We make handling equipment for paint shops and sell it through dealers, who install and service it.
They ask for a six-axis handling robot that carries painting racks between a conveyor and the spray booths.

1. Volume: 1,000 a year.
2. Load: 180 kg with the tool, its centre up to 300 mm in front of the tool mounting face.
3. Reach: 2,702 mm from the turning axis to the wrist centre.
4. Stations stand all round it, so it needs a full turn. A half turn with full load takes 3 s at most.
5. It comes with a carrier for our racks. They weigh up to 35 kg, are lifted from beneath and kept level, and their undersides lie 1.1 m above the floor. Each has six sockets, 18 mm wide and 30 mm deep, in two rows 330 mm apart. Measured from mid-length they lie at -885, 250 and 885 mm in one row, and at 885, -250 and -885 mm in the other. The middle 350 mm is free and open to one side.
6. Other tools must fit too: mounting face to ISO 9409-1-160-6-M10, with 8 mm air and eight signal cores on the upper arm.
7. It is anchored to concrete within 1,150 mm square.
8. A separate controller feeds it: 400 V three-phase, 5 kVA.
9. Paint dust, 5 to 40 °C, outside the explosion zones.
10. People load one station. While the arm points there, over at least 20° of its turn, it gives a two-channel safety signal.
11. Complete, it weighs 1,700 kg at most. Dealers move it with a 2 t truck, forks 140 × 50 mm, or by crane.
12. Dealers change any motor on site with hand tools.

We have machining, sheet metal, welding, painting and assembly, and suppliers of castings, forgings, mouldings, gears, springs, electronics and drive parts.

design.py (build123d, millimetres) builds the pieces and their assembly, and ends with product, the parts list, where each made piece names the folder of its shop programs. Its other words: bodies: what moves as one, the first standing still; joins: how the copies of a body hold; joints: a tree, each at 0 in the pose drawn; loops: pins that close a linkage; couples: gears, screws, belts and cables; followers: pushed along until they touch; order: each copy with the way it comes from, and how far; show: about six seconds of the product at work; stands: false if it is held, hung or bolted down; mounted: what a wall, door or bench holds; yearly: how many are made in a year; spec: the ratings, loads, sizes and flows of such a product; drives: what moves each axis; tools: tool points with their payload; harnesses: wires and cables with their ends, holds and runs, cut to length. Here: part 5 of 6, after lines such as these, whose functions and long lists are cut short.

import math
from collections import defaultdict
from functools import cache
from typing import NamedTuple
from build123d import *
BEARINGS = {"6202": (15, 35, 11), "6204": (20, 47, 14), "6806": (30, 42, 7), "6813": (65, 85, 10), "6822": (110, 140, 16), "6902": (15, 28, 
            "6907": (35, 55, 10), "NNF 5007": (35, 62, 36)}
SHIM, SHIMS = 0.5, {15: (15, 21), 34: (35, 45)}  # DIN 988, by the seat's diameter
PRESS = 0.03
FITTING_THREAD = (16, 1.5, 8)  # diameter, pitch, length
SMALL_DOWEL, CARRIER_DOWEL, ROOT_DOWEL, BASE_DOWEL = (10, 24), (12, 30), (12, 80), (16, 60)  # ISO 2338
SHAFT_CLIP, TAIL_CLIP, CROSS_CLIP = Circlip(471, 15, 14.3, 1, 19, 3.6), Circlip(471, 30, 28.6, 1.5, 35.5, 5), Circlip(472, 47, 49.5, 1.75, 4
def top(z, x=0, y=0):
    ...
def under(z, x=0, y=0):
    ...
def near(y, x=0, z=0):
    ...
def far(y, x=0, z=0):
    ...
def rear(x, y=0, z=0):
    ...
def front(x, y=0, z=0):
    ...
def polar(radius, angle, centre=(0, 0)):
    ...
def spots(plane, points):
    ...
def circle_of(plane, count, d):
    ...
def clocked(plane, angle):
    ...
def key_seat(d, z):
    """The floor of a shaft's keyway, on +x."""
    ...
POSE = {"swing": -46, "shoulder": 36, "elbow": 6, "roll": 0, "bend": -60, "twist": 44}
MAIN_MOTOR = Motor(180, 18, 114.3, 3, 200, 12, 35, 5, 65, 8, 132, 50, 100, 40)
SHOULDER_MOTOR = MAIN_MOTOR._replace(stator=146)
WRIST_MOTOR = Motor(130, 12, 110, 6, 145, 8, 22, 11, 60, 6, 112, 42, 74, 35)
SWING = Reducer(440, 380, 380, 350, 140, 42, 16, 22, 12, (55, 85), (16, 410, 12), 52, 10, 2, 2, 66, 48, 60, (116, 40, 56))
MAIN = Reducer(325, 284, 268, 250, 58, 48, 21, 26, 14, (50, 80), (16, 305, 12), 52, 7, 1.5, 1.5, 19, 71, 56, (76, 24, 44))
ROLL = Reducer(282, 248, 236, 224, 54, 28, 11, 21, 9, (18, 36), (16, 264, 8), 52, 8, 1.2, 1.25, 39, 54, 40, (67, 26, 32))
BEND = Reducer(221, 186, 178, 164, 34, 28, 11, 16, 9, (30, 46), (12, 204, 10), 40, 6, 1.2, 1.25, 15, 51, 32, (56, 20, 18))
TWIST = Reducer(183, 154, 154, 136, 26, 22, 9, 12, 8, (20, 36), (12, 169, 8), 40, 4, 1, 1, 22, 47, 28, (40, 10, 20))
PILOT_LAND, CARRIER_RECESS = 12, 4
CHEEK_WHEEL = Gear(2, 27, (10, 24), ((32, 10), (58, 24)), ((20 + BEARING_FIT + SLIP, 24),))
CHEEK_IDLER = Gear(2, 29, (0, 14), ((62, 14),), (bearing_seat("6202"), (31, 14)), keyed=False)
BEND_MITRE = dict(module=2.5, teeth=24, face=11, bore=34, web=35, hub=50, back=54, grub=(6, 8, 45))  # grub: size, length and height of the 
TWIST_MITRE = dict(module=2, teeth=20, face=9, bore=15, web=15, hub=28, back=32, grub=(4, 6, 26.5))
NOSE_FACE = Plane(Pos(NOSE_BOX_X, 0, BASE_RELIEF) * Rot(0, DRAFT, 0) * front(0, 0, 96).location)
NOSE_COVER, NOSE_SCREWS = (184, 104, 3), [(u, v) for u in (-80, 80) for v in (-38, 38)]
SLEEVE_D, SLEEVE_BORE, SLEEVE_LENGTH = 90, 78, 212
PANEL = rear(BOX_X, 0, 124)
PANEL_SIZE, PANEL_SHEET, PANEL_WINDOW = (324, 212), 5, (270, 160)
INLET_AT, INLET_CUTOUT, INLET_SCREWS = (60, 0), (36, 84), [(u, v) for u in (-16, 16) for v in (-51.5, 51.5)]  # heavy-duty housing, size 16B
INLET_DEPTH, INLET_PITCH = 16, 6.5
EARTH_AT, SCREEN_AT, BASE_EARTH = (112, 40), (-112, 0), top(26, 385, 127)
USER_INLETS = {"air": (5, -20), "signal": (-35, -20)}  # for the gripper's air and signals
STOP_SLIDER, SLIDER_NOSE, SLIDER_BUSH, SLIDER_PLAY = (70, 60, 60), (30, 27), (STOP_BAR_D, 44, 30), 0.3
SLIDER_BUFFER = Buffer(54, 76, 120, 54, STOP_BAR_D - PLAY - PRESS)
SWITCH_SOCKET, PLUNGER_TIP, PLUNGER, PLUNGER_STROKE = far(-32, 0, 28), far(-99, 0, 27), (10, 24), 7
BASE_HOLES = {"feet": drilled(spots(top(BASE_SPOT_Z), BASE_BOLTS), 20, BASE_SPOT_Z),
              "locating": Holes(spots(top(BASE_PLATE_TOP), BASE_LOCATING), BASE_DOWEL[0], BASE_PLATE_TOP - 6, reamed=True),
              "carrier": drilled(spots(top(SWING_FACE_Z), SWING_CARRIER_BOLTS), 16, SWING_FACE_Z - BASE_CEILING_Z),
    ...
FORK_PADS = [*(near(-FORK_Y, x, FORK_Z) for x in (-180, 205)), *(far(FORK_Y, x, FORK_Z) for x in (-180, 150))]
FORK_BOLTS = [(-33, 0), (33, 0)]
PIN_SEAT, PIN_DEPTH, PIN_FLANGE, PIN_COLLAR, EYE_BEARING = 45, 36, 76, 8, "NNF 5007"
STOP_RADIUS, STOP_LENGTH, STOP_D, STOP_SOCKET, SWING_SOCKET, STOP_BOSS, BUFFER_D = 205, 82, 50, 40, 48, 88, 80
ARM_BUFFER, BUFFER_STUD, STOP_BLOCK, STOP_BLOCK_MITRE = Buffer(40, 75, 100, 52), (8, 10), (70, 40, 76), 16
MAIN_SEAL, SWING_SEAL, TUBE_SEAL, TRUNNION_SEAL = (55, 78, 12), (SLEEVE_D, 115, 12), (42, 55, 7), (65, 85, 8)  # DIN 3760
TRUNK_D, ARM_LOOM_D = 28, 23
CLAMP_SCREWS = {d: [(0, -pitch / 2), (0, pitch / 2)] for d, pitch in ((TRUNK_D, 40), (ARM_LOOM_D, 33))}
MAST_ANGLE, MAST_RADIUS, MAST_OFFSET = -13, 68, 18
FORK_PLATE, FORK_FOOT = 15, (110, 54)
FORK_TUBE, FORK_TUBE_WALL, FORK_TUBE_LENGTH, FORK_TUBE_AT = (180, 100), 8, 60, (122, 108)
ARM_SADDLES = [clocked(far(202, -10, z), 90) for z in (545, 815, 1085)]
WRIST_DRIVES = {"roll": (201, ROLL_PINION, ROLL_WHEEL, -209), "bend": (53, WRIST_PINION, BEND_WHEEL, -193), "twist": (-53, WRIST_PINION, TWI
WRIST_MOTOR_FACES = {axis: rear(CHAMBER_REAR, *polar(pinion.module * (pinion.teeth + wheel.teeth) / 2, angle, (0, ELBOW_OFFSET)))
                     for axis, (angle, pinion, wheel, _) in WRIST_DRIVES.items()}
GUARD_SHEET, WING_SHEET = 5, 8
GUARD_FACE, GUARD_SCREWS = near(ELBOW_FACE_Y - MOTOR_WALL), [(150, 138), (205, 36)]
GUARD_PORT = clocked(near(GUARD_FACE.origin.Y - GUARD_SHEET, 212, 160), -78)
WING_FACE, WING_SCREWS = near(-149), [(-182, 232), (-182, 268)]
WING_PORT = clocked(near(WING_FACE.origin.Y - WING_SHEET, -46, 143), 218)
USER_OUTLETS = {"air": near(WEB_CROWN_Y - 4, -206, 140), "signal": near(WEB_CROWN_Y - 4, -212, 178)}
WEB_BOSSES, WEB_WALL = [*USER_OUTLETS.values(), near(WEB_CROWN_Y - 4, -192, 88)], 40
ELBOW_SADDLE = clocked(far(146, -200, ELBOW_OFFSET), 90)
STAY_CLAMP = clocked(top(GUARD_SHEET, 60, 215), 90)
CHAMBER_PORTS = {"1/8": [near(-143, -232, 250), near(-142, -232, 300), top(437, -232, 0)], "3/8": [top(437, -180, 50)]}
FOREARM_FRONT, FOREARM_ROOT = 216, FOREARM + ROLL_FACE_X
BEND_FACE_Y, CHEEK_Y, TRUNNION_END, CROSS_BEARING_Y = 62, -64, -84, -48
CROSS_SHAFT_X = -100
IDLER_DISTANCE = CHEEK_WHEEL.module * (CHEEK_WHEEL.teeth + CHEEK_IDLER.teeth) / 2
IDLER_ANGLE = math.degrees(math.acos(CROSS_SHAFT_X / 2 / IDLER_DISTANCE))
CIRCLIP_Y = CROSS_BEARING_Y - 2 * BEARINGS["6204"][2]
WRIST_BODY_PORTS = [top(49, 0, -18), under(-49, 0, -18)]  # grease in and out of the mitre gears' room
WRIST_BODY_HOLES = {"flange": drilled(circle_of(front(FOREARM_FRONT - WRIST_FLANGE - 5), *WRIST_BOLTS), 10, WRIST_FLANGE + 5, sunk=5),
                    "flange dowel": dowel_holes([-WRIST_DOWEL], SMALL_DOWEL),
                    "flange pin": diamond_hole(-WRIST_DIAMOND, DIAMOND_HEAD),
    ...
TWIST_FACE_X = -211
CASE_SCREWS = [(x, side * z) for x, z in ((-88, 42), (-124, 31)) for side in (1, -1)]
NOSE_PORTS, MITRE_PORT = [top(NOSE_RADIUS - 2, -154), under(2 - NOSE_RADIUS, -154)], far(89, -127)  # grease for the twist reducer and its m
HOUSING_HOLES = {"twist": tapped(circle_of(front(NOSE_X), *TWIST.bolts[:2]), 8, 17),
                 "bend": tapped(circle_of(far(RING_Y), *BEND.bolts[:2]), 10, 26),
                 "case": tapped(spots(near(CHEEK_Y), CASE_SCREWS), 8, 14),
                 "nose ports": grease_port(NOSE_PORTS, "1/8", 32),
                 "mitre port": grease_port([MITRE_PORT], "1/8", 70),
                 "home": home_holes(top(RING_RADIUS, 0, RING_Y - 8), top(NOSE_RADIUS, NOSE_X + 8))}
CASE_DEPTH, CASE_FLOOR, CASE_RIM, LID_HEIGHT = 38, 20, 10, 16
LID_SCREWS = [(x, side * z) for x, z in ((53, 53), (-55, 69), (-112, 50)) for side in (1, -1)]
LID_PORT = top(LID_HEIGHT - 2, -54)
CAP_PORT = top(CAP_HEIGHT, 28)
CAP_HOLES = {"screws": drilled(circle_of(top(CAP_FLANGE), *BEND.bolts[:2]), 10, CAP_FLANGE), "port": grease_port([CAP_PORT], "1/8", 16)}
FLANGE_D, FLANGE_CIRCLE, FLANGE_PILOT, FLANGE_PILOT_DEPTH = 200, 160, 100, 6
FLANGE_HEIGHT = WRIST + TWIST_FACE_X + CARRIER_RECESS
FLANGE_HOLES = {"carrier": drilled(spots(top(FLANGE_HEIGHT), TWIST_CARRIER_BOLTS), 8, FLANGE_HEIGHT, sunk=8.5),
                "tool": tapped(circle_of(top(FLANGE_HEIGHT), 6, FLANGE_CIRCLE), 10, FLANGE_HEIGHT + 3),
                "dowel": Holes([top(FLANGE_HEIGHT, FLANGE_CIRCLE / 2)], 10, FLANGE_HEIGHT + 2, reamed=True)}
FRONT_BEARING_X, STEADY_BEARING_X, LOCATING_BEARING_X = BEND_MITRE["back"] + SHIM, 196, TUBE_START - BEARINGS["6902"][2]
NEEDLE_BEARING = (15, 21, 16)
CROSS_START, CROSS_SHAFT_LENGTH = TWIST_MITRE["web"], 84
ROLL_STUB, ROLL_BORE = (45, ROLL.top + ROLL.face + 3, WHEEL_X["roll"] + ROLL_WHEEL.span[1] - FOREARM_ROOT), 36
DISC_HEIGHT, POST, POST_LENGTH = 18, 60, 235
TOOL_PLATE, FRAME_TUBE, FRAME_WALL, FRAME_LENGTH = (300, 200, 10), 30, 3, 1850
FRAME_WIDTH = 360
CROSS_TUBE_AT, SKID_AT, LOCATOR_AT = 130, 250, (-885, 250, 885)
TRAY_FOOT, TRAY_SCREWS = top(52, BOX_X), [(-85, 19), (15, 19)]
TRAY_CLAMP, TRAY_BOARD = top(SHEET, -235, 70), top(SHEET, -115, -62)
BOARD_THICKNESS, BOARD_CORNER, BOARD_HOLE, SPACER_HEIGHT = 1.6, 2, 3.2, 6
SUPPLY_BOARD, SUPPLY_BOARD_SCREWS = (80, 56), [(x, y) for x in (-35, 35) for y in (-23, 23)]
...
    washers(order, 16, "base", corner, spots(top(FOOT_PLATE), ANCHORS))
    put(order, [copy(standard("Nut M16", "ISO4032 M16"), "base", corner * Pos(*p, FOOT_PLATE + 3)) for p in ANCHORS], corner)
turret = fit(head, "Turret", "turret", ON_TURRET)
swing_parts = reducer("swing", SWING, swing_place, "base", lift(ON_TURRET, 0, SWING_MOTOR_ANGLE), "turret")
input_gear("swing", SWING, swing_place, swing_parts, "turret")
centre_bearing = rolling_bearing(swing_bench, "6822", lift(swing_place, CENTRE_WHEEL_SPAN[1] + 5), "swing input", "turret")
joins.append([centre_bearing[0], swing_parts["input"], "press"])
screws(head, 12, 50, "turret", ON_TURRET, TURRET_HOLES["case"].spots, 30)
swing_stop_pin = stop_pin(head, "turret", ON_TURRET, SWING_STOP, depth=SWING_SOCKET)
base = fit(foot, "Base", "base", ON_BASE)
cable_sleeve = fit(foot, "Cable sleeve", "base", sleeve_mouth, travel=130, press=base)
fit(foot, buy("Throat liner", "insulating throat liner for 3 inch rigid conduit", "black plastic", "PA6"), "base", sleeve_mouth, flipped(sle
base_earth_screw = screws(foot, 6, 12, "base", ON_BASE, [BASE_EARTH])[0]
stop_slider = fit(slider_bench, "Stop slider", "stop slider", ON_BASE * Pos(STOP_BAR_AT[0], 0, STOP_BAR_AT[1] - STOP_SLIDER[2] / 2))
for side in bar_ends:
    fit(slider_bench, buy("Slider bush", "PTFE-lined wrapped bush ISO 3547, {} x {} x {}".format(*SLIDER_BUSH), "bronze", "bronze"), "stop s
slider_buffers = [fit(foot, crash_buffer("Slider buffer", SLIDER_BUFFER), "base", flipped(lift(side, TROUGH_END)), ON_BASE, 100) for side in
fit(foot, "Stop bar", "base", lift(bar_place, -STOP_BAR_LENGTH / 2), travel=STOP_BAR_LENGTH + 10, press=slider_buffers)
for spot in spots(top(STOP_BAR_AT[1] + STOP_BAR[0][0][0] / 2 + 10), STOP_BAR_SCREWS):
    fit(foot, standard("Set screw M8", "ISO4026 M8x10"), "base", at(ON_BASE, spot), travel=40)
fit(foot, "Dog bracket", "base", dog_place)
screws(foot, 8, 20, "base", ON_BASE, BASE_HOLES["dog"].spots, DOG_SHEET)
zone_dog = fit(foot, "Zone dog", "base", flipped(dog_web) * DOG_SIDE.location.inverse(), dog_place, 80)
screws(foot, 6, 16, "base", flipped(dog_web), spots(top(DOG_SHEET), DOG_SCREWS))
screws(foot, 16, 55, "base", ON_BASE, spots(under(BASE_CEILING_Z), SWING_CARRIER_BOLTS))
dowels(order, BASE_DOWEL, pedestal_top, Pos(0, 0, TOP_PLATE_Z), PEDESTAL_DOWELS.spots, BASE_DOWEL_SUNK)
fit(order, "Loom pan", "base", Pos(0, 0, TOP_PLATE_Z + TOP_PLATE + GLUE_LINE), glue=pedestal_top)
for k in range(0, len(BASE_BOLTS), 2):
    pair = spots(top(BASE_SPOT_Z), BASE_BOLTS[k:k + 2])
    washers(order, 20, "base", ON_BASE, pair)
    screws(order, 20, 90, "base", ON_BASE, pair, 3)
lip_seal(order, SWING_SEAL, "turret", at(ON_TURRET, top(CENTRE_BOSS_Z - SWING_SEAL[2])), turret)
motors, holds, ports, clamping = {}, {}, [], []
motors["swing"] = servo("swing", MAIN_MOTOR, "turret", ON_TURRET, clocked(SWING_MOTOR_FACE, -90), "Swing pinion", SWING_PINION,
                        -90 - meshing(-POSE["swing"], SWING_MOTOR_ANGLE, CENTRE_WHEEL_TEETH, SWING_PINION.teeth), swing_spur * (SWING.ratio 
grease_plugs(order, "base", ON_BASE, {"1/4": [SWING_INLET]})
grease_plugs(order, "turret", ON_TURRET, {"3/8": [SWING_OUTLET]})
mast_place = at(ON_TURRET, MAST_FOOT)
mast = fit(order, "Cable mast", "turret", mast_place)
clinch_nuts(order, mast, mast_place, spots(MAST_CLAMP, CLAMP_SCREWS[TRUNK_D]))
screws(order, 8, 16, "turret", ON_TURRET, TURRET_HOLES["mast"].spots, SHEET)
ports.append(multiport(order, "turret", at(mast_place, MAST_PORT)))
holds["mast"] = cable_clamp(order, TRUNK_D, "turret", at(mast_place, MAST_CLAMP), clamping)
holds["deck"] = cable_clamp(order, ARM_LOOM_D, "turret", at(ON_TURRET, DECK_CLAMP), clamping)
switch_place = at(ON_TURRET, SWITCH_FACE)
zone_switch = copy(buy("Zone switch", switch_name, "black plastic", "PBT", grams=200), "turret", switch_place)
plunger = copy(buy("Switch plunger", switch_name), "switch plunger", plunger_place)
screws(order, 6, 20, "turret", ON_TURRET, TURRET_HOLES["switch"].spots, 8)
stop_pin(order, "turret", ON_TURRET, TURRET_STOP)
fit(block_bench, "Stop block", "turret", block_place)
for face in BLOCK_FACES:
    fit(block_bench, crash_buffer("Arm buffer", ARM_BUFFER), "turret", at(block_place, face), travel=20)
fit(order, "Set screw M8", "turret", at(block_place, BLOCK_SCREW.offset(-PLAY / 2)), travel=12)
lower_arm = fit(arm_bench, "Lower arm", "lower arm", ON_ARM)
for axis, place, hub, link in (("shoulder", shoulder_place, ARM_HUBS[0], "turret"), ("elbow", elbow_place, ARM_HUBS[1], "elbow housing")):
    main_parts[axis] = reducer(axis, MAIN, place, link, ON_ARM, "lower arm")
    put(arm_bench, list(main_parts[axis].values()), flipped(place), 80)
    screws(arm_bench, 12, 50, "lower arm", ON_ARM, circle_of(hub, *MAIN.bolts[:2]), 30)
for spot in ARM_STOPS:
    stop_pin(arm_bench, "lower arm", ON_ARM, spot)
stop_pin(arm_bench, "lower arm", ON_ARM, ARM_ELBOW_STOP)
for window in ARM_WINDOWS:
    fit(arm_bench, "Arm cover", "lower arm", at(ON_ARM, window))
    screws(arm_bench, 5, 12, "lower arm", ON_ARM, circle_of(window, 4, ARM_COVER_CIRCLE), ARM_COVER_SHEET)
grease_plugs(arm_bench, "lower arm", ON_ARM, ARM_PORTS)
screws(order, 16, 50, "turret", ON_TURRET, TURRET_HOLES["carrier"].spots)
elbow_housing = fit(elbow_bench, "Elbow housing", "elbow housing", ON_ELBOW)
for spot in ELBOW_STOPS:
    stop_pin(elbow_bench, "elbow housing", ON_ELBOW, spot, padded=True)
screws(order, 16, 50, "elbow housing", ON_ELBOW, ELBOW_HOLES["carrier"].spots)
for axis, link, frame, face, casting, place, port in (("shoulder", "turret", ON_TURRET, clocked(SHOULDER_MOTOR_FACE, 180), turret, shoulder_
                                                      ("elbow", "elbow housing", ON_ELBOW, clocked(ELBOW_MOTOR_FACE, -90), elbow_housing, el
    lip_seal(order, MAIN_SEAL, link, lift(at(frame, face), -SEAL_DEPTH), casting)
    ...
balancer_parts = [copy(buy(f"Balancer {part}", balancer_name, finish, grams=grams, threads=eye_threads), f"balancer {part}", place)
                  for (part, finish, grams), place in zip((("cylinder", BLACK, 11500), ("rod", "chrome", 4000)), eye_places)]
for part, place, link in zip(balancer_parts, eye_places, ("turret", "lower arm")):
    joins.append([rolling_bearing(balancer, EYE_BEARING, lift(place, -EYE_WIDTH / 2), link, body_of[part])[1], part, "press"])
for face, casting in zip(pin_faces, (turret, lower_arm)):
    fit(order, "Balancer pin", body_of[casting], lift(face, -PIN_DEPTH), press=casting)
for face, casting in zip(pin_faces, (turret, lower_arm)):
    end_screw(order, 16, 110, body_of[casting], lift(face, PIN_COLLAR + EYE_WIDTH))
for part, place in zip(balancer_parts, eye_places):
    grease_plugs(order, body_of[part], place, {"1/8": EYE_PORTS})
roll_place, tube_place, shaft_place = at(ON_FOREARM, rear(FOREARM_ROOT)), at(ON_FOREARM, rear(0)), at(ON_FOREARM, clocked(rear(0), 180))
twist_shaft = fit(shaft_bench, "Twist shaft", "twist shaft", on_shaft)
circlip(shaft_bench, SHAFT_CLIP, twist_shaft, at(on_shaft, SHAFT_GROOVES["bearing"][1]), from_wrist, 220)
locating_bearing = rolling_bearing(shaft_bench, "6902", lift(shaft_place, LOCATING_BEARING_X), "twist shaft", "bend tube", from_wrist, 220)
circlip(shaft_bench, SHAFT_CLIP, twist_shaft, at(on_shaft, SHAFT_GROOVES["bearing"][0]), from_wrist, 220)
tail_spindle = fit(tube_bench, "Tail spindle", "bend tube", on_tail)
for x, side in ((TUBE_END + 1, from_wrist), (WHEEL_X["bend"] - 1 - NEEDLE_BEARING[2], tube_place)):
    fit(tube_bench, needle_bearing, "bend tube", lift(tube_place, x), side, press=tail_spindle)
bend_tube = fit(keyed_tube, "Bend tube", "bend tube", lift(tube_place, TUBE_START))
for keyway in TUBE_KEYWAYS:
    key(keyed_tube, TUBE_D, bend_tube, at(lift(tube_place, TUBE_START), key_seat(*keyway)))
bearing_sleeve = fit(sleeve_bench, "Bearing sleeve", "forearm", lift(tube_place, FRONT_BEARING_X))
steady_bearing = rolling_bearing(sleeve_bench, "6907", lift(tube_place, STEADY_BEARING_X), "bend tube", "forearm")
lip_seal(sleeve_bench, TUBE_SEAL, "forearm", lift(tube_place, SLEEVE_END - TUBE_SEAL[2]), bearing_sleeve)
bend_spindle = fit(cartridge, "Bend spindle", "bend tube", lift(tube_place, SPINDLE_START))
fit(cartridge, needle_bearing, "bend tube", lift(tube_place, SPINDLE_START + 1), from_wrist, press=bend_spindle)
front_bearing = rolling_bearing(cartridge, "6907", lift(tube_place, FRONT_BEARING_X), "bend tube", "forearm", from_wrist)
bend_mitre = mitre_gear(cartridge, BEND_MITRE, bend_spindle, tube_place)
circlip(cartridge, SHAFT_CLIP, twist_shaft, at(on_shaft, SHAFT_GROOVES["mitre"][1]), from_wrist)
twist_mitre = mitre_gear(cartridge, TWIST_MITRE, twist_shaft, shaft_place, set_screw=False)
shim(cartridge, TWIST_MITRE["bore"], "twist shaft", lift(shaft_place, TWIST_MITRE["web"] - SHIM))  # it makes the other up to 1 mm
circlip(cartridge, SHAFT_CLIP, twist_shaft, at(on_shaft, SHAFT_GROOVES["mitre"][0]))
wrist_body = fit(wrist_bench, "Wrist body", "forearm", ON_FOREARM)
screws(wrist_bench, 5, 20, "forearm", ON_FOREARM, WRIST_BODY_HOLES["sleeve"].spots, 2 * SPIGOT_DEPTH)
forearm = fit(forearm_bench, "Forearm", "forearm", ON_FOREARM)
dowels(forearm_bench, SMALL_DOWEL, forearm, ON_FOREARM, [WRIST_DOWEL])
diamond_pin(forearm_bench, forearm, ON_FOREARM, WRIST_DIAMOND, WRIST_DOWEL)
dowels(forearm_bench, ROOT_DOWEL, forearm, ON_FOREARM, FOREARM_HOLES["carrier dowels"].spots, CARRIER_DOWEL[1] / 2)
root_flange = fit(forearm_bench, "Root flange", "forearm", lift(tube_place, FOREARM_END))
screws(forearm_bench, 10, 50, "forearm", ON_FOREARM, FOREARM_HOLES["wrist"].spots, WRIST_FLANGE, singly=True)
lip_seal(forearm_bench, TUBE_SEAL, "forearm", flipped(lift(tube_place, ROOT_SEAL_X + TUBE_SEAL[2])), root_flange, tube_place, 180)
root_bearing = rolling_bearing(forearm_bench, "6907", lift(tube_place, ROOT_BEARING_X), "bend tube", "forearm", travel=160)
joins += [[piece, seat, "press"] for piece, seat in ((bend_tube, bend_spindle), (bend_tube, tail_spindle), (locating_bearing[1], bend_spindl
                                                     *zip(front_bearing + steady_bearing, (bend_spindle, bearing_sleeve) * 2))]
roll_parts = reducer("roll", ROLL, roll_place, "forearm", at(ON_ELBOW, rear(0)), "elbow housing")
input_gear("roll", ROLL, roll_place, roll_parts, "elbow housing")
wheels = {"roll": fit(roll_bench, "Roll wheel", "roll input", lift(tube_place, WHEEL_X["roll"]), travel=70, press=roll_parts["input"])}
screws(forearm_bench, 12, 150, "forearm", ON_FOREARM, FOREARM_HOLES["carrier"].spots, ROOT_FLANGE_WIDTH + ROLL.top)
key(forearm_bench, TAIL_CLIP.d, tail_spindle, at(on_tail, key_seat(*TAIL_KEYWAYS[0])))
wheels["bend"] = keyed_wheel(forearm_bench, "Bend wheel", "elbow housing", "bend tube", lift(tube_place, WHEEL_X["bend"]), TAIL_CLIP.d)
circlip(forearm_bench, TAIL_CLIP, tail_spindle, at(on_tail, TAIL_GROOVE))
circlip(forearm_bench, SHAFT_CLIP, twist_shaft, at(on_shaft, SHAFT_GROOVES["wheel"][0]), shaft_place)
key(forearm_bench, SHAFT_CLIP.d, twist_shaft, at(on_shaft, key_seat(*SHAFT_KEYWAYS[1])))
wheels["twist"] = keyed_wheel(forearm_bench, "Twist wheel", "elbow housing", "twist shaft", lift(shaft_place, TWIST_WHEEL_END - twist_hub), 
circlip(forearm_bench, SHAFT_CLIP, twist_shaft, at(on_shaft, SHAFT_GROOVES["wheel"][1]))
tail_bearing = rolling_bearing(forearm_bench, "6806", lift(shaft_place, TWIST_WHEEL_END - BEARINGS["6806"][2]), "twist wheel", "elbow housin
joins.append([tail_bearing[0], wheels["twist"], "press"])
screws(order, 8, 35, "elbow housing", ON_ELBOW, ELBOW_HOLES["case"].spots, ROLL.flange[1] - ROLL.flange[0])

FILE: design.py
for axis, shaft, ratio, turn in (("roll", "roll input", ROLL.ratio + 1, 180), ("bend", "bend wheel", BEND.ratio, 0), ("twist", "twist wheel", TWIST.ratio + 1, 180)):
    angle, pinion, wheel, _ = WRIST_DRIVES[axis]
    coupled = {} if axis == "roll" else {"with": "roll"}
    motors[axis] = servo(axis, WRIST_MOTOR, "elbow housing", ON_ELBOW, clocked(WRIST_MOTOR_FACES[axis], turn), "Roll pinion" if axis == "roll" else "Wrist pinion", pinion,
                         turn - meshing(0, angle, wheel.teeth, pinion.teeth), ratio * wheel.teeth / pinion.teeth, reverse=axis == "bend", **coupled)
    follows(f"{axis} rotor", shaft, wheel.teeth / pinion.teeth, [motors[axis]["pinion"], wheels[axis]])
# Gear chamber and roll reducer have two plugs each, but share one filling
grease_plugs(order, "elbow housing", ON_ELBOW, CHAMBER_PORTS)

# ---------------------------------------------------------------- wrist

# Tooth phases run on from the long shafts through each pair.
CROSS_PHASES = [180 / TWIST_MITRE["teeth"]]
IDLER_PHASE = meshing(CROSS_PHASES[0] + POSE["bend"], IDLER_ANGLE, CHEEK_WHEEL.teeth, CHEEK_IDLER.teeth) % 360
CROSS_PHASES.append(meshing(IDLER_PHASE, -IDLER_ANGLE, CHEEK_IDLER.teeth, CHEEK_WHEEL.teeth) % 360)
bend_place, twist_place = at(ON_FOREARM, far(BEND_FACE_Y)), at(ON_FLANGE, rear(TWIST_FACE_X))
bend_output_place = at(ON_FOREARM, clocked(far(0), 180 + 180 / BEND_MITRE["teeth"]))
twist_output_place = at(ON_WRIST, clocked(front(CROSS_SHAFT_X), 180 / TWIST_MITRE["teeth"] - (CROSS_PHASES[1] - 180)))
BEND_STUB = BEND_MITRE["bore"], BEND_MITRE["web"] - BEND_FACE_Y, BEND_MITRE["back"] + SHIM - BEND_FACE_Y
TWIST_STUB = TWIST_MITRE["bore"], CROSS_SHAFT_X - TWIST_MITRE["back"] - SHIM - TWIST_FACE_X, CROSS_SHAFT_X - TWIST_MITRE["web"] - TWIST_FACE_X

tilting_housing = fit(order, "Tilting housing", "wrist", ON_WRIST, flipped(twist_place), 220)
diamond_pin(order, wrist_body, ON_FOREARM, *WRIST_BODY_HOLES["carrier pin"].spots, far(BEND_FACE_Y))
bend_bench, twist_bench = [], []
bend_parts = reducer("bend", BEND, bend_place, "forearm", ON_WRIST, "wrist")
input_gear("bend", BEND, bend_place, bend_parts, "forearm")
put(bend_bench, list(bend_parts.values()))
bend_output = mitre_gear(bend_bench, BEND_MITRE, bend_parts["input"], bend_output_place)
fit_group(order, "bend reducer", bend_bench, bend_place, 90)
screws(order, 12, 90, "forearm", ON_FOREARM, WRIST_BODY_HOLES["carrier"].spots, BEND.top)
cap_place = at(ON_WRIST, far(BEND_FACE_Y + BEND.flange[1]))
fit(order, "Reducer cap", "wrist", cap_place)
screws(order, 10, 60, "wrist", cap_place, CAP_HOLES["screws"].spots)
hinge("bend tube", "forearm", "bend tube", lift(tube_place, FOREARM_FRONT))
follows("bend tube", "bend input", -1, [bend_mitre, bend_output])

# The bearing is pressed on by its inner ring while an anvil reaches the input gear through the carrier's bore; its outer ring then slides into the housing.
nose_bearing = rolling_bearing(order, "6204", lift(twist_place, TWIST.flange[1] + 28), "twist input", "wrist", flipped(twist_place))
twist_parts = reducer("twist", TWIST, twist_place, "flange", at(ON_WRIST, rear(0)), "wrist")
input_gear("twist", TWIST, twist_place, twist_parts, "wrist")
joins.append([nose_bearing[0], twist_parts["input"], "press"])
put(twist_bench, list(twist_parts.values()))
twist_bench.append({**order.pop(), "from": way(twist_place)})
twist_output = mitre_gear(twist_bench, TWIST_MITRE, twist_parts["input"], twist_output_place)
fit_group(order, "twist reducer", twist_bench, flipped(twist_place), 80)
screws(order, 8, 30, "wrist", ON_WRIST, HOUSING_HOLES["twist"].spots, TWIST.flange[1] - TWIST.flange[0])

cross_places = at(ON_FOREARM, clocked(near(0), CROSS_PHASES[0])), at(ON_WRIST, clocked(near(0, CROSS_SHAFT_X), CROSS_PHASES[1]))
cross_mitres = []
for k, (place, housing) in enumerate(zip(cross_places, (wrist_body, tilting_housing)), 1):
    body, bench = f"cross shaft {k}", []
    shaft = fit(bench, "Cross shaft", body, lift(place, CROSS_START))
    for z in (-CROSS_BEARING_Y, BEARINGS["6204"][2] - CROSS_BEARING_Y):
        rings = rolling_bearing(bench, "6204", lift(place, z), body, body_of[housing])
        joins += [[rings[0], shaft, "press"], [rings[1], housing, "press"]]
    key(bench, 20, shaft, at(lift(place, CROSS_START), key_seat(*CROSS_KEYWAYS[1])))
    cross_mitres.append(mitre_gear(bench, TWIST_MITRE, shaft, place))
    fit_group(order, body, bench, place, 90)
    circlip(order, CROSS_CLIP, housing, lift(place, -CIRCLIP_Y))
    hinge(body, body_of[housing], body, lift(place, -CROSS_BEARING_Y))
hinge("twist shaft", "forearm", "twist shaft", lift(shaft_place, LOCATING_BEARING_X))

case_place, case_bench = at(ON_WRIST, near(CHEEK_Y)), []
gear_case = fit(case_bench, "Gear case", "wrist", case_place)
support_bearing = rolling_bearing(case_bench, "6813", lift(case_place, TRUNNION_SEAL[2]), "forearm", "wrist", flipped(case_place))
lip_seal(case_bench, TRUNNION_SEAL, "wrist", flipped(lift(case_place, TRUNNION_SEAL[2])), gear_case)

idler_place, idler_bench = case_place * Pos(polar(IDLER_DISTANCE, IDLER_ANGLE)), []
idler_pin = fit(case_bench, "Idler pin", "wrist", idler_place, press=gear_case)
joins += [[support_bearing[0], wrist_body, "press"], [support_bearing[1], gear_case, "press"]]
fit_group(order, "gear case", case_bench, case_place, 60)
screws(order, 8, 20, "wrist", case_place, spots(top(9), CASE_SCREWS))
cheek_gears = [keyed_wheel(order, "Cheek wheel", "wrist", "cross shaft 1", lift(cross_places[0], -CIRCLIP_Y), 20),
               fit(order, "Cheek wheel", "cross shaft 2", lift(cross_places[1], -CIRCLIP_Y))]
for k, place in enumerate(cross_places, 1):
    end_screw(order, 6, 16, f"cross shaft {k}", lift(place, CHEEK_WHEEL.span[1] - CIRCLIP_Y))
idler = fit(idler_bench, "Cheek idler", "cheek idler", lift(idler_place, IDLER_Z, IDLER_PHASE))
idler_bearing = rolling_bearing(idler_bench, "6202", lift(idler_place, IDLER_Z), "wrist", "cheek idler", flipped(idler_place))
joins.append([idler_bearing[1], idler, "press"])
fit_group(order, "cheek idler", idler_bench, idler_place, 40)
circlip(order, SHAFT_CLIP, idler_pin, at(idler_place, IDLER_GROOVE))
hinge("cheek idler", "wrist", "cheek idler", lift(idler_place, IDLER_Z))
follows("cross shaft 2", "twist input", 1, [cross_mitres[1], twist_output])
follows("cheek idler", "cross shaft 2", -CHEEK_WHEEL.teeth / CHEEK_IDLER.teeth, [idler, cheek_gears[1]])
follows("cheek wheel", "cheek idler", -CHEEK_IDLER.teeth / CHEEK_WHEEL.teeth, [cheek_gears[0], idler])
follows("twist shaft", "cross shaft 1", -1, [twist_mitre, cross_mitres[0]])
lid_place = lift(case_place, CASE_DEPTH)
fit(order, "Gear cover", "wrist", lid_place)
screws(order, 5, 20, "wrist", lid_place, spots(top(LID_HEIGHT - 6), LID_SCREWS))
grease_plugs(order, "wrist", lid_place, {"1/8": [LID_PORT]})
grease_plugs(order, "wrist", cap_place, {"1/8": [CAP_PORT]})
grease_plugs(order, "wrist", ON_WRIST, {"1/8": [*NOSE_PORTS, MITRE_PORT]})
grease_plugs(order, "forearm", ON_FOREARM, {"1/8": WRIST_BODY_PORTS})

flange_place = at(ON_FLANGE, front(TWIST_FACE_X + CARRIER_RECESS))
tool_flange = fit(order, "Tool flange", "flange", flange_place)
screws(order, 8, 16, "flange", flange_place, FLANGE_HOLES["carrier"].spots, -FLANGE_HOLES["carrier"].counterbore[1])

# ---------------------------------------------------------------- electrics

for name, plane in zip(("arm low", "arm middle", "arm high"), ARM_SADDLES):
    holds[name] = saddle_clamp("lower arm", ON_ARM, plane)
stay_place = at(ON_ELBOW, ELBOW_SADDLE)
stay = fit(order, "Cable stay", "elbow housing", stay_place)
clinch_nuts(order, stay, stay_place, spots(STAY_CLAMP, CLAMP_SCREWS[ARM_LOOM_D]), GUARD_SHEET)
holds["chamber"] = saddle_clamp("elbow housing", ON_ELBOW, ELBOW_SADDLE.offset(GUARD_SHEET), 20)
holds["stay"] = cable_clamp(order, ARM_LOOM_D, "elbow housing", at(stay_place, STAY_CLAMP), clamping)
for name, face, where, port, sheet in (("Elbow wing", WING_FACE, WING_SCREWS, WING_PORT, WING_SHEET), ("Elbow guard", GUARD_FACE, GUARD_SCREWS, GUARD_PORT, GUARD_SHEET)):
    fit(order, name, "elbow housing", at(ON_ELBOW, face))
    screws(order, 8, 16, "elbow housing", ON_ELBOW, spots(face, where), sheet)
    ports.append(multiport(order, "elbow housing", at(ON_ELBOW, port)))
terminator_place = at(ports[1]["place"], front(GLAND_X + GLAND[0] / 2, PORT_SOCKETS["J2"], PORT_CABLE_Z))
terminator = fit(order, buy("Terminator", "potted resistor 120 ohm with leads", "black plastic", "PBT", grams=1), "elbow housing", terminator_place, travel=20, press=ports[1]["gland"])
screws(order, 8, 12, "elbow housing", ON_ELBOW, WEB_BOSSES[2:])

panel_place, tray_place, panel = at(ON_BASE, PANEL), at(ON_BASE, TRAY_FOOT), []
inlet_place = panel_place * Pos(*INLET_AT, PANEL_SHEET)
fit(panel, "Connector plate", "base", panel_place)
connector = "heavy-duty modular connector 16B, 500 V: bulkhead housing with locking lever, and hood"
inlet = fit(panel, buy("Inlet socket", connector, "grey paint", "aluminium", grams=350), "base", inlet_place)
screws(panel, 4, 8, "base", inlet_place, spots(top(4), INLET_SCREWS))
earth_screw, screen_screw = screws(panel, 5, 6, "base", panel_place, [under(0, *EARTH_AT), under(0, *SCREEN_AT)])
inlet_spots = {line: top(PANEL_SHEET, *place) for line, place in USER_INLETS.items()}
inlets = fittings(panel, "base", panel_place, inlet_spots)
tray = fit(panel, "Base tray", "base", tray_place, flipped(panel_place))
clinch_nuts(panel, tray, tray_place, spots(rear(0), TRAY_SCREWS) + spots(TRAY_CLAMP, CLAMP_SCREWS[TRUNK_D]))
screws(panel, 6, 12, "base", tray_place, spots(rear(PANEL_SHEET), TRAY_SCREWS))
supply_board = on_spacers(panel, "Supply board", "base", at(tray_place, TRAY_BOARD), SUPPLY_BOARD_SCREWS)
holds["tray"] = cable_clamp(panel, TRUNK_D, "base", at(tray_place, TRAY_CLAMP), panel)
# The loom is wired and clamped to the connector plate on the bench, and drawn up through the sleeve as the plate goes in; the upper clamps close on it afterwards.
fit_group(order, "connector plate", panel, panel_place, 280)
order += clamping
outlets = fittings(order, "elbow housing", ON_ELBOW, USER_OUTLETS)
fit(order, "Nose cover", "base", at(ON_BASE, NOSE_FACE))
screws(order, 6, 12, "base", ON_BASE, BASE_HOLES["nose cover"].spots, NOSE_COVER[2])
screws(order, 6, 16, "base", ON_BASE, BASE_HOLES["panel"].spots, PANEL_SHEET)
inlet_plug = fit(order, buy("Inlet plug", connector, "grey paint", "aluminium", grams=450), "base", lift(inlet_place, 28))
multiport_cover("Multiport cover", ports[0], (mast_place, (0, 45, 0)), (mast_place, (0, 0, 450)))
multiport_cover("Grey multiport cover", ports[1])
multiport_cover("Multiport cover", ports[2])

# ---------------------------------------------------------------- transport brackets and tool: fillet welds

for k, pad in enumerate(FORK_PADS, 1):
    place, bench = at(ON_TURRET, pad), []
    side_on, from_above = place * Plane((0, 0, 0), (0, 0, 1), (-1, 0, 0)).location, at(place, far(0))
    fork_foot = fit(bench, "Fork foot", "turret", place)
    fork_arm = fit(bench, "Fork arm", "turret", lift(side_on, -FORK_PLATE / 2), place, weld=fork_foot)
    pocket = fit(bench, "Fork pocket", "turret", side_on * Pos(*FORK_TUBE_AT, -FORK_TUBE_LENGTH / 2), from_above, weld=fork_arm)
    fit(bench, "Lifting lug", "turret", side_on * Pos(FORK_TUBE_AT[0] + 15, POCKET_HIGH, -FORK_PLATE / 2), from_above, weld=pocket)
    fit_group(order, f"transport bracket {k}", bench, place, 60)
    washers(order, 16, "turret", place, spots(top(FORK_PLATE), FORK_BOLTS))
    screws(order, 16, 40, "turret", place, spots(top(FORK_PLATE + 3), FORK_BOLTS))

tool_place, tool = lift(flange_place, FLANGE_HEIGHT), []
frame_z = DISC_HEIGHT + POST_LENGTH + TOOL_PLATE[2] + FRAME_TUBE / 2
rail_y = (FRAME_WIDTH - FRAME_TUBE) / 2
tool_disc = fit(tool, "Tool disc", "flange", lift(tool_place, -5))
tool_post = fit(tool, "Tool post", "flange", lift(tool_place, DISC_HEIGHT), weld=tool_disc)
frame_plate = fit(tool, "Frame plate", "flange", lift(tool_place, DISC_HEIGHT + POST_LENGTH), weld=tool_post)
cross_tubes = [fit(tool, "Frame cross tube", "flange", at(tool_place, far(-FRAME_CROSS.length / 2, x, frame_z)), tool_place, weld=frame_plate) for x in (-CROSS_TUBE_AT, CROSS_TUBE_AT)]
rails = [fit(tool, "Frame rail", "flange", at(tool_place, rear(-FRAME_LENGTH / 2, side * rail_y, frame_z)), tool_place, weld=cross_tubes) for side in (1, -1)]
fit(tool, "Frame skid", "flange", at(tool_place, far(-FRAME_WIDTH / 2, SKID_AT, frame_z + FRAME_TUBE)), tool_place, weld=rails)
for side, rail in zip((1, -1), rails):
    for x in LOCATOR_AT:
        fit(tool, "Rack locator", "flange", at(tool_place, under(frame_z - FRAME_TUBE / 2, side * x, side * rail_y)), weld=rail)
diamond_pin(order, tool_flange, flange_place, *FLANGE_HOLES["dowel"].spots, top(FLANGE_HEIGHT))
fit_group(order, "tool", tool, tool_place, 40)
screws(order, 10, 35, "flange", tool_place, circle_of(top(DISC_HEIGHT), 6, FLANGE_CIRCLE))

# ================================================================ wiring
# The controller stands in a cabinet of its own, and everything reaches the arm through the inlet on the base:
#   400 V, three phases and earth from each of its six drives: swing 14 A, shoulder and elbow 16.5 A on 4 mm2; roll, bend and twist 5.4 A on 1 mm2.
#   These are the motors' ratings; shoulder and elbow hold their worst loads with about 14 A, and 4 mm2 bears 14 A for good with every other wire loaded.
#   24 V from its six brake outputs: 1 A to each main brake and 0.5 A to each wrist brake, on AWG22. Its two-channel stop circuit cuts drives and brake outputs.
#   24 V, 0.2 A to the supply board, which gives 5 V, 0.6 A to the encoder bus. One screened cable takes that rail and the RS-485 pair through the three
#   multiport boards; each adds 3.6 V from its battery pack and has a lead to two encoders. Every screen's drain wire has a pin, and they end on the connector plate.
#   24 V, 20 mA through each of the zone switch's two contacts to the safety board, which stops the arm if it swings into the zone while that is open to people.
#   The switch's wires and the brakes' share the motors' sleeve, and are insulated for 600 V like theirs.
#   An 8 mm air hose and eight signal cores for a gripper, from the connector plate to the elbow housing.
#   Earth to the connector plate, the base and each motor, whose flange earths its casting. Along the lower arm the loom is sleeved and stands off in plastic clamps.

def route(frame, *points):
    return [point(frame, *p) for p in points]


def plug(on, by, place):
    return {"on": on, "by": by, "at": point(place), "out": way(place), "row": way(place, (1, 0, 0))}


ANGLED_PLUGS = {("swing", part): {"exit": way(ON_TURRET, (0, -1, 0)), "row": [0, 0, 1]} for part in ("brake", "encoder")}
ANGLED_PLUGS["bend", "encoder"] = {"exit": way(ON_ELBOW, (0, *polar(1, 225))), "row": way(ON_ELBOW, (0, *polar(1, 135)))}


def motor_plug(axis, part):
    unit = motors[axis]
    power, encoder = (at(unit["place"], mouth) for mouth in motor_sockets(unit["motor"]))
    end = plug(unit[part], "M12 8", encoder) if part == "encoder" else plug(unit[part], "M17 6" if unit["motor"] is WRIST_MOTOR else "M23 6", power)
    return {**end, **ANGLED_PLUGS.get((axis, part), {}), "keyed": f"marked {axis}"}


def socket(unit, reference):
    return {"board": ports[unit]["board"], "ref": reference, "keyed": f"marked {reference}"}


def gland(unit, reference):
    """The strain relief in front of a multiport board's socket."""
    place = ports[unit]["place"]
    return {"by": ports[unit]["gland"], "at": point(place, GLAND_X, PORT_SOCKETS[reference], PORT_CABLE_Z), "along": way(place, (-1, 0, 0)), "after": ports[unit]["closed"]}


def line_end(line, fitting, place):
    """Behind an air fitting or a signal socket."""
    back = flipped(lift(place, -FITTING_THREAD[2]))
    if line == "air":
        return plug(fitting, "fitting", back)
    return {**plug(fitting, "solder", back), "pins": {str(k + 1): point(back, *polar(2.8, 45 * k), 0) for k in range(8)}}


def terminals(first_row, count, skip=0):
    """Contacts behind the inlet, four in a row."""
    back = flipped(lift(inlet_place, -INLET_DEPTH))
    grid = [(INLET_PITCH * (k % 4 - 1.5), INLET_PITCH * (5.5 - first_row - k // 4), 0) for k in range(skip, skip + count)]
    return {**plug(inlet, "ferrule", back * Pos(grid[0][0] * (count == 1), (grid[0][1] + grid[-1][1]) / 2)), "pins": {str(k): point(back, *p) for k, p in enumerate(grid, 1)}, "after": inlet}


def bus_cable(start, end, amps):
    # The 5 V pair is 0.5 mm2: it loses 0.15 V on the way to the last encoder, which gets 4.9 V.
    cores = (("+5V", "red 0.5 mm2", amps), ("GND", "black 0.5 mm2", amps), ("DATA+", "blue", 0.02), ("DATA-", "white", 0.02), ("SCREEN", "grey", 0))
    return {"kind": "5x0.22 screened robot cable, two twisted pairs and a drain wire", "d": BUS_CABLE_D, "from": start, "to": end,
            "cores": [[net, str(k), str(k), *core] for k, (net, *core) in enumerate(cores, 1)]}


def sleeved(*via, cover="sleeve"):
    return {"via": list(via), "cover": cover}


ON_MAST = ON_TURRET * Rot(0, 0, MAST_ANGLE)
TO_GLAND = 23  # free length from a board's plug to the middle of its gland
LOOM_STEP = "@connector plate"
arm_wires = []
for axis, unit in motors.items():
    size, amps, brake_amps = {MAIN_MOTOR: (4, 14, 1), SHOULDER_MOTOR: (4, 16.5, 1), WRIST_MOTOR: (1, 5.4, 0.5)}[unit["motor"]]
    # A six-pole servo plug has its leading earth contact in the third place.
    cores = [*((pin, phase, f"{size} mm2 flex 600 V black", amps) for pin, phase in zip((1, 2, 6), "UVW")), (3, "PE", f"{size} mm2 flex 600 V green-yellow", 0),
             (4, "brake+", "AWG22 flex 600 V grey", brake_amps), (5, "brake-", "AWG22 flex 600 V brown", brake_amps)]
    for pin, net, wire, load in cores:
        arm_wires.append([net if net == "PE" else f"{axis} {net}", f"inlet.{len(arm_wires) + 1}", f"{axis}.{pin}", wire, load])
for pin, net, colour in ((1, "ZONE A out", "brown"), (2, "ZONE A in", "white"), (3, "ZONE B out", "blue"), (4, "ZONE B in", "black")):
    arm_wires.append([net, f"inlet.{len(arm_wires) + 1}", f"switch.{pin}", f"AWG24 flex 600 V {colour}", 0.02])
SIGNAL_COLOURS = ("white", "brown", "green", "yellow", "grey", "pink", "blue", "red")
user_lines = [{"kind": "PU hose", "d": 8, "from": "air in", "to": "air out"},
              {"kind": "8x0.14 screened robot cable", "d": 5.4, "from": "signal in", "to": "signal out", "cores": [[f"USER{k}", str(k), str(k), colour, 0.5] for k, colour in enumerate(SIGNAL_COLOURS, 1)]}]

harnesses = [
    {"name": "Arm", "after": LOOM_STEP,
     "ends": {"inlet": terminals(0, len(arm_wires)), "supply": {"board": supply_board, "ref": "J2", "after": supply_board},
              "switch": plug(zone_switch, "M8 4", at(switch_place, SWITCH_SOCKET)), "turret in": socket(0, "J2"), "turret out": socket(0, "J1"), "guard in": socket(2, "J2"),
              **{axis: motor_plug(axis, "brake") for axis in motors},
              **{f"{line} in": {**line_end(line, fitting, at(panel_place, inlet_spots[line])), "after": fitting} for line, fitting in inlets.items()},
              **{f"{line} out": line_end(line, fitting, at(ON_ELBOW, USER_OUTLETS[line])) for line, fitting in outlets.items()}},
     "holds": {**holds, "fan": {"at": point(ON_ELBOW, 130, 110, 300), "along": way(ON_ELBOW, (0, -1, 0))},
               "web": {"at": point(ON_ELBOW, -206, 10, 148), "along": way(ON_ELBOW, (0, -1, 0))},
               "in gland": gland(0, "J2"), "out gland": gland(0, "J1"), "guard gland": gland(2, "J2")},
     "runs": [sleeved("inlet", 235, "tray", cover="ties"), ["supply", 270, *route(ON_BASE, (292, -55, 125), (288, 35, 125), (250, 70, 80)), "tray"],
              ["air in", 260, "tray"], ["signal in", 280, "tray"],
              # Across the swing the wires and cables lie loose, in one turn round the axis and then up it: the 180 degrees each way are shared by 1.35 m.
              ["tray", 1350, *route(ON_BASE, (105, 105, 55), (0, 150, 30), (-115, 115, 20), (-170, 0, 20), (-118, -110, 20), (-10, -135, 24), (45, -72, 45),
                                    (12, -10, 110), (0, 0, 215), (0, 0, 380)), "mast"],
              sleeved("mast", 485, *route(ON_TURRET, (12, -12, 630), (70, -75, 630), (240, -92, 565), (295, -70, 562)), "swing", cover="grey sleeve"),
              sleeved("mast", 690, *route(ON_TURRET, (2, -15, 630), (15, -65, 625), (20, -100, 560), (-20, -145, 520), (-120, -155, 470), (-160, -200, 450), (-190, -250, 448),
                                        (-290, -262, 440)), "shoulder", cover="grey sleeve"),
              sleeved("mast", 685, *route(ON_TURRET, (18, -8, 620), (48, -35, 590), (70, -86, 480), (260, -86, 450), (315, -150, 410), (315, -240, 380)), "switch"),
              ["mast", 275, *route(ON_MAST, (18, 6, 630), (-8, -5, 675), (-42, -20, 630)), "in gland", TO_GLAND, "turret in"],
              ["turret out", TO_GLAND, "out gland", 410, *route(ON_TURRET, (-40, 55, 615), (-58, 100, 585), (-85, 125, 470), (-125, 162, 398)), "deck"],
              sleeved("mast", 520, *route(ON_TURRET, (-2, 25, 645), (-12, 95, 640), (-25, 122, 560), (-50, 124, 470), (-110, 152, 400)), "deck"),
              sleeved("deck", 935, *route(ON_TURRET, (-300, 262, 430), (-430, 272, 680)), "arm low"),
              sleeved("arm low", 270, "arm middle"), sleeved("arm middle", 270, "arm high"),
              sleeved("arm high", 530, *route(ON_ELBOW, (-30, 300, 50), (-150, 280, 160)), "chamber"),
              sleeved("chamber", 285, *route(ON_ELBOW, (-175, 208, 368), (-90, 182, 372)), "stay"),
              sleeved("chamber", 480, *route(ON_ELBOW, (-215, 205, 370), (-250, 170, 350), (-250, 158, 230), (-232, 125, 155), (-210, 70, 148)), "web"),
              ["web", 135, "air out"], ["web", 140, *route(ON_ELBOW, (-212, -85, 178)), "signal out"],
              sleeved("stay", 170, *route(ON_ELBOW, (105, 158, 325)), "fan"),
              sleeved("fan", 100, *route(ON_ELBOW, (120, 62, 314)), "bend"), sleeved("fan", 100, *route(ON_ELBOW, (120, 62, 286)), "twist"),
              sleeved("fan", 240, *route(ON_ELBOW, (140, 0, 312), (122, -72, 318)), "roll"),
              sleeved("fan", 408, *route(ON_ELBOW, (140, 0, 295), (160, -95, 230), (150, -172, 155)), "elbow"),
              ["fan", 220, *route(ON_ELBOW, (150, 55, 312), (185, 0, 305), (208, -18, 265)), "guard gland", TO_GLAND, "guard in"]],
     "wires": arm_wires, "cables": [bus_cable("supply", "turret in", 0.6), bus_cable("turret out", "guard in", 0.4), *user_lines]},
    {"name": "Bus link", "after": LOOM_STEP, "ends": {"guard": socket(2, "J1"), "wing": socket(1, "J1")}, "holds": {"guard gland": gland(2, "J1"), "wing gland": gland(1, "J1")},
     "runs": [["guard", TO_GLAND, "guard gland", 350, *route(ON_ELBOW, (168, -45, 280), (150, -120, 295), (75, -165, 258)), "wing gland", TO_GLAND, "wing"]],
     "cables": [bus_cable("guard", "wing", 0.2)]},

    {"name": "Bus end", "after": terminator, "ends": {"resistor": {**plug(terminator, "lead", flipped(terminator_place)), "pitch": 2}, "port": socket(1, "J2")},
     "runs": [["resistor", 17, "port"]], "wires": [["DATA+", "resistor.1", "port.3", "AWG26 blue", 0.02], ["DATA-", "resistor.2", "port.4", "AWG26 white", 0.02]]},
    {"name": "Supply", "after": supply_board,
     "ends": {"inlet": terminals(10, 5), "board": {"board": supply_board, "ref": "J1"},
              "plate": {"on": screen_screw, "by": "ring M5", "at": point(panel_place, *SCREEN_AT, 0), "out": [0, 0, 1], "row": [-1, 0, 0]}},
     "runs": [sleeved("inlet", 220, *route(ON_BASE, (385, 40, 160), (360, -50, 130)), "board", cover="twisted"), ["board", 180, *route(ON_BASE, (375, -90, 140), (415, -110, 165)), "plate"]],
     "wires": [*([net, f"inlet.{k}", f"board.{k}", f"AWG22 {colour}", 0.2] for k, (net, colour) in enumerate((("+24V", "red"), ("GND", "black"), ("DATA+", "blue"), ("DATA-", "white")), 1)),
               ["SCREEN", "inlet.5", "board.5", "AWG22 grey", 0], ["SCREEN", "board.6", "plate.1", "AWG22 grey", 0]]},
    {"name": "Earth", "after": earth_screw,
     "ends": {"inlet": terminals(11, 1, 3), "plate": {"on": earth_screw, "by": "ring M5", "at": point(panel_place, *EARTH_AT, 0), "out": [0, 0, 1], "row": [-1, 0, 0]}},
     "runs": [["inlet", 120, *route(ON_BASE, (395, 75, 180), (425, 110, 185)), "plate"]], "wires": [["PE", "inlet.1", "plate.1", "4 mm2 flex green-yellow"]]},
    # It is screwed down while the base is open, and is long enough to be plugged into the inlet before the plate goes in.
    {"name": "Base earth", "after": LOOM_STEP,
     "ends": {"inlet": terminals(11, 1, 1), "base": {"on": base_earth_screw, "by": "ring M6", "at": point(at(ON_BASE, BASE_EARTH)), "out": [-1, 0, 0], "row": [0, 0, 1], "after": base_earth_screw}},
     "runs": [["inlet", 480, *route(ON_BASE, (340, 85, 165), (230, 115, 135), (235, 127, 50)), "base"]], "wires": [["PE", "inlet.1", "base.1", "4 mm2 flex green-yellow"]]},
    {"name": "Controller cable",
     "ends": {"arm": {**plug(inlet, "heavy-duty", lift(inlet_place, 110)), "drawn": inlet_plug}, "floor": {"by": "open", "at": [800, INLET_AT[0], 16], "out": [-1, 0, 0]}},
     "runs": [["arm", 1030, *route(ON_BASE * Pos(0, INLET_AT[0]), (665, 0, 85), (715, 0, -30), (650, 0, -250), (615, 0, -450), (660, 0, -600)), "floor"]],
     "cables": [{"kind": "black hybrid robot cable", "d": 28, "from": "arm", "to": "floor"}]}]

ENCODER_CORES = (("+5V", "red", 0.1), ("GND", "black", 0.1), ("DATA+", "blue", 0.02), ("DATA-", "white", 0.02), ("SCREEN", "grey", 0), ("VBAT", "orange", 0.001))
for axis, unit, reference, length, points in (
        ("swing", 0, "J3", 530, route(ON_TURRET, (-45, 10, 640), (-30, -45, 680), (60, -62, 665), (205, -72, 616), (245, -55, 613))),
        ("shoulder", 0, "J4", 685, route(ON_TURRET, (-50, -25, 625), (-25, -80, 610), (-15, -125, 560), (-100, -150, 510), (-155, -190, 474), (-190, -246, 470), (-260, -265, 475), (-318, -310, 505))),
        ("elbow", 1, "J4", 260, route(ON_ELBOW, (50, -177, 200), (115, -214, 175), (108, -221, 112))),
        ("roll", 1, "J3", 260, route(ON_ELBOW, (40, -162, 220), (120, -152, 248), (148, -112, 252), (125, -84, 252))),
        ("bend", 2, "J4", 245, route(ON_ELBOW, (175, -24, 282), (120, -20, 305), (82, 0, 333))),
        ("twist", 2, "J3", 250, route(ON_ELBOW, (178, -18, 270), (170, 15, 300), (168, 50, 265), (135, 51, 220)))):
    harnesses.append({"name": f"{axis.title()} encoder", "after": LOOM_STEP, "ends": {"port": socket(unit, reference), "encoder": motor_plug(axis, "encoder")},
                      "holds": {"gland": gland(unit, reference)}, "runs": [["port", TO_GLAND, "gland", length, *points, "encoder"]],
                      "cables": [{"kind": "6x0.14 grey screened cable, twisted pairs", "d": 4.6, "from": "port", "to": "encoder",
                                  "cores": [[net, str(k), str(k), *core] for k, (net, *core) in enumerate(ENCODER_CORES, 1)]}]})
for k, unit in enumerate(ports):
    harnesses.append({"name": f"Battery lead {k + 1}", "after": unit["battery"],
                      "ends": {"pack": {**plug(unit["battery"], "lead", at(unit["place"], far(18, BATTERY_X, 12))), "pitch": 2}, "port": socket(k, "J5")},
                      "runs": [["pack", 55, *route(unit["place"], (16, 25, 17), (2, 20, 25), (-7, 9, 24)), "port"]],
                      "wires": [["CELL", "pack.1", "port.1", "AWG26 red", 0.001], ["GND", "pack.2", "port.2", "AWG26 black", 0.001]]})


def copies(name, piece):
    return [place * piece for place in places[name]]


if __name__ == "__main__":
    assembly = Compound(children=[
        *copies("Pedestal top", make_pedestal_top()),  # Pedestal top
        *copies("Pedestal leg", make_pedestal_leg()),  # Pedestal leg
        *copies("Pedestal rail", make_pedestal_rail()),  # Pedestal rail
        *copies("Pedestal top rail", make_pedestal_top_rail()),  # Pedestal top rail
        *copies("Pedestal foot", make_pedestal_foot()),  # Pedestal foot
        *copies("Gusset", make_gusset()),  # Gusset
        *copies("Floor anchor", stepped(((16, 58),))),  # Floor anchor
        *copies("Washer M16", ring(17, 30, 0, 3)),  # Washer M16
        *copies("Nut M16", make_nut()),  # Nut M16
        *copies("Turret", make_turret()),  # Turret
        *copies("Bearing 6822 inner ring", make_bearing_ring("6822", outer=False)),  # Bearing 6822 inner ring
        *copies("Bearing 6822 outer ring", make_bearing_ring("6822", outer=True)),  # Bearing 6822 outer ring
        *copies("Swing reducer case", make_reducer_case(SWING)),  # Swing reducer case
        *copies("Swing reducer carrier", make_reducer_carrier(SWING)),  # Swing reducer carrier
        *copies("Swing reducer seal", make_reducer_seal(SWING)),  # Swing reducer seal
        *copies("Swing reducer main bearing", make_reducer_bearing(SWING)),  # Swing reducer main bearing
        *copies("Swing reducer crankshaft", make_reducer_crank(SWING)),  # Swing reducer crankshaft
        *copies("Swing reducer disc", make_reducer_disc(SWING)),  # Swing reducer disc
        *copies("Swing reducer input gear", make_input_gear(SWING, sun_phases["swing"], SWING.top - SWING.hold, SLEEVE_D + 4)),  # Swing reducer input gear
        *copies("Screw M12x50", make_screw(12, 50)),  # Screw M12x50
        *copies("Base", make_base()),  # Base
        *copies("Cable sleeve", make_cable_sleeve()),  # Cable sleeve
        *copies("Throat liner", make_throat_liner()),  # Throat liner
        *copies("Stop slider", make_stop_slider()),  # Stop slider
        *copies("Slider buffer", make_crash_buffer(SLIDER_BUFFER)),  # Slider buffer
        *copies("Slider bush", ring(SLIDER_BUSH[0], SLIDER_BUSH[1] + PRESS, 0, SLIDER_BUSH[2])),  # Slider bush
        *copies("Loom pan", make_loom_pan()),  # Loom pan
        *copies("Stop bar", make_stop_bar()),  # Stop bar
        *copies("Set screw M8", make_set_screw(8, 10)),  # Set screw M8
        *copies("Dowel 16", stepped((BASE_DOWEL,))),  # Dowel 16
        *copies("Screw M6x12", make_screw(6, 12)),  # Screw M6x12
        *copies("Screw M16x55", make_screw(16, 55)),  # Screw M16x55
        *copies("Washer M20", ring(21, 37, 0, 3)),  # Washer M20
        *copies("Screw M20x90", make_screw(20, 90)),  # Screw M20x90
        *copies("Lip seal 90x115", make_lip_seal(*SWING_SEAL)),  # Lip seal 90x115
        *copies("Main motor stator", make_motor_stator(MAIN_MOTOR)),  # Main motor stator
        *copies("Main motor rotor", make_motor_rotor(MAIN_MOTOR)),  # Main motor rotor
        *copies("Main motor brake", make_motor_brake(MAIN_MOTOR)),  # Main motor brake
        *copies("Main motor encoder", make_motor_encoder(MAIN_MOTOR)),  # Main motor encoder
        *copies("Screw M4x12", make_screw(4, 12)),  # Screw M4x12
        *copies("Swing pinion", make_swing_pinion()),  # Swing pinion
        *copies("Large end washer", make_large_end_washer()),  # Large end washer
        *copies("Screw M8x20", make_screw(8, 20)),  # Screw M8x20
        *copies("Screw M12x35", make_screw(12, 35)),  # Screw M12x35
        *copies("Grease plug 13", make_grease_plug("1/4")),  # Grease plug 13
        *copies("Grease plug 17", make_grease_plug("3/8")),  # Grease plug 17
        *copies("Cable mast", make_cable_mast()),  # Cable mast
        *copies("Clinch nut", make_clinch_nut()),  # Clinch nut
        *copies("Screw M8x16", make_screw(8, 16)),  # Screw M8x16
        *copies("Board spacer", ring(3.2, 6, 0, SPACER_HEIGHT)),  # Board spacer
        *copies("Multiport board", make_multiport_board()),  # Multiport board
        *copies("Screw M3x12", make_screw(3, 12)),  # Screw M3x12
        *copies("Battery pack", make_battery_pack()),  # Battery pack
        *copies("Screw M3x6", make_screw(3, 6)),  # Screw M3x6
        *copies("Cable gland", make_cable_gland()),  # Cable gland
        *copies("Screw M3x25", make_screw(3, 25)),  # Screw M3x25
        *copies("Cover gasket", make_cover_gasket()),  # Cover gasket
        *copies("Cable clamp 23", make_cable_clamp(ARM_LOOM_D)),  # Cable clamp 23
        *copies("Screw M6x45", make_screw(6, 45)),  # Screw M6x45
        *copies("Cable clamp 28", make_cable_clamp(TRUNK_D)),  # Cable clamp 28
        *copies("Screw M6x50", make_screw(6, 50)),  # Screw M6x50
        *copies("Zone switch", make_zone_switch()),  # Zone switch
        *copies("Switch plunger", make_switch_plunger()),  # Switch plunger
        *copies("Dog bracket", make_dog_bracket()),  # Dog bracket
        *copies("Zone dog", make_zone_dog()),  # Zone dog
        *copies("Screw M6x20", make_screw(6, 20)),  # Screw M6x20
        *copies("Stop pin", make_stop_pin()),  # Stop pin
        *copies("Screw M8x80", make_screw(8, 80)),  # Screw M8x80
        *copies("Stop buffer", ring(STOP_D - 1, BUFFER_D, 0, 40)),  # Stop buffer
        *copies("Stop block", make_stop_block()),  # Stop block
        *copies("Arm buffer", make_crash_buffer(ARM_BUFFER)),  # Arm buffer
        *copies("Lower arm", make_lower_arm()),  # Lower arm
        *copies("Main reducer case", make_reducer_case(MAIN)),  # Main reducer case
        *copies("Main reducer carrier", make_reducer_carrier(MAIN)),  # Main reducer carrier
        *copies("Main reducer seal", make_reducer_seal(MAIN)),  # Main reducer seal
        *copies("Main reducer main bearing", make_reducer_bearing(MAIN)),  # Main reducer main bearing
        *copies("Main reducer crankshaft", make_reducer_crank(MAIN)),  # Main reducer crankshaft
        *copies("Main reducer disc", make_reducer_disc(MAIN)),  # Main reducer disc
        *copies("Arm cover", make_arm_cover()),  # Arm cover
        *copies("Screw M5x12", make_screw(5, 12)),  # Screw M5x12
        *copies("Grease plug 10", make_grease_plug("1/8")),  # Grease plug 10
        *copies("Screw M16x50", make_screw(16, 50)),  # Screw M16x50
        *copies("Elbow housing", make_elbow_housing()),  # Elbow housing
        *copies("Lip seal 55x78", make_lip_seal(*MAIN_SEAL)),  # Lip seal 55x78
        *copies("Shoulder motor stator", make_motor_stator(SHOULDER_MOTOR)),  # Shoulder motor stator
        *copies("Shoulder motor rotor", make_motor_rotor(SHOULDER_MOTOR)),  # Shoulder motor rotor
        *copies("Shoulder motor brake", make_motor_brake(SHOULDER_MOTOR)),  # Shoulder motor brake
        *copies("Shoulder motor encoder", make_motor_encoder(SHOULDER_MOTOR)),  # Shoulder motor encoder
        *copies("Main pinion", make_main_pinion()),  # Main pinion
        *copies("Screw M8x120", make_screw(8, 120)),  # Screw M8x120
        *copies("Balancer cylinder", make_balancer_cylinder()),  # Balancer cylinder
        *copies("Balancer rod", make_balancer_rod()),  # Balancer rod
        *copies("Bearing NNF 5007 inner ring", make_bearing_ring(EYE_BEARING, outer=False)),  # Bearing NNF 5007 inner ring
        *copies("Bearing NNF 5007 outer ring", make_bearing_ring(EYE_BEARING, outer=True)),  # Bearing NNF 5007 outer ring
        *copies("Balancer pin", make_balancer_pin()),  # Balancer pin
        *copies("Eye washer", make_eye_washer()),  # Eye washer
        *copies("Screw M16x110", make_screw(16, 110)),  # Screw M16x110
        *copies("Bend tube", make_bend_tube()),  # Bend tube
        *copies("Bend spindle", make_bend_spindle()),  # Bend spindle
        *copies("Tail spindle", make_tail_spindle()),  # Tail spindle
        *copies("Needle bearing", ring(NEEDLE_BEARING[0] + 0.04, NEEDLE_BEARING[1], 0, NEEDLE_BEARING[2])),  # Needle bearing
        *copies("Bearing sleeve", make_bearing_sleeve()),  # Bearing sleeve
        *copies("Bearing 6907 inner ring", make_bearing_ring("6907", outer=False)),  # Bearing 6907 inner ring
        *copies("Bearing 6907 outer ring", make_bearing_ring("6907", outer=True)),  # Bearing 6907 outer ring
        *copies("Lip seal 42x55", make_lip_seal(*TUBE_SEAL)),  # Lip seal 42x55
        *copies("Key 8", make_key(30)),  # Key 8
        *copies("Shim 35", make_shim(BEND_MITRE["bore"])),  # Shim 35
        *copies("Bend mitre gear", make_mitre_gear(**BEND_MITRE)),  # Bend mitre gear
        *copies("Set screw M6", make_set_screw(*BEND_MITRE["grub"][:2])),  # Set screw M6

        *copies("Twist shaft", make_twist_shaft()),  # Twist shaft
        *copies("Circlip 15", make_circlip(SHAFT_CLIP)),  # Circlip 15
        *copies("Bearing 6902 inner ring", make_bearing_ring("6902", outer=False)),  # Bearing 6902 inner ring
        *copies("Bearing 6902 outer ring", make_bearing_ring("6902", outer=True)),  # Bearing 6902 outer ring
        *copies("Key 5", make_key(15)),  # Key 5
        *copies("Shim 15", make_shim(TWIST_MITRE["bore"])),  # Shim 15
        *copies("Twist mitre gear", make_mitre_gear(**TWIST_MITRE)),  # Twist mitre gear
        *copies("Set screw M4", make_set_screw(*TWIST_MITRE["grub"][:2])),  # Set screw M4
        *copies("Forearm", make_forearm()),  # Forearm
        *copies("Root flange", make_root_flange()),  # Root flange
        *copies("Root dowel", stepped((ROOT_DOWEL,))),  # Root dowel
        *copies("Dowel 10", stepped((SMALL_DOWEL,))),  # Dowel 10
        *copies("Diamond pin", make_diamond_pin()),  # Diamond pin
        *copies("Roll reducer case", make_reducer_case(ROLL)),  # Roll reducer case
        *copies("Roll reducer carrier", make_reducer_carrier(ROLL)),  # Roll reducer carrier
        *copies("Roll reducer seal", make_reducer_seal(ROLL)),  # Roll reducer seal
        *copies("Roll reducer main bearing", make_reducer_bearing(ROLL)),  # Roll reducer main bearing
        *copies("Roll reducer crankshaft", make_reducer_crank(ROLL)),  # Roll reducer crankshaft
        *copies("Roll reducer disc", make_reducer_disc(ROLL)),  # Roll reducer disc
        *copies("Roll reducer input gear", make_input_gear(ROLL, sun_phases["roll"], 4, ROLL_BORE, ROLL_STUB)),  # Roll reducer input gear
        *copies("Screw M12x90", make_screw(12, 90)),  # Screw M12x90
        *copies("Screw M12x150", make_screw(12, 150)),  # Screw M12x150
        *copies("Roll wheel", make_roll_wheel()),  # Roll wheel
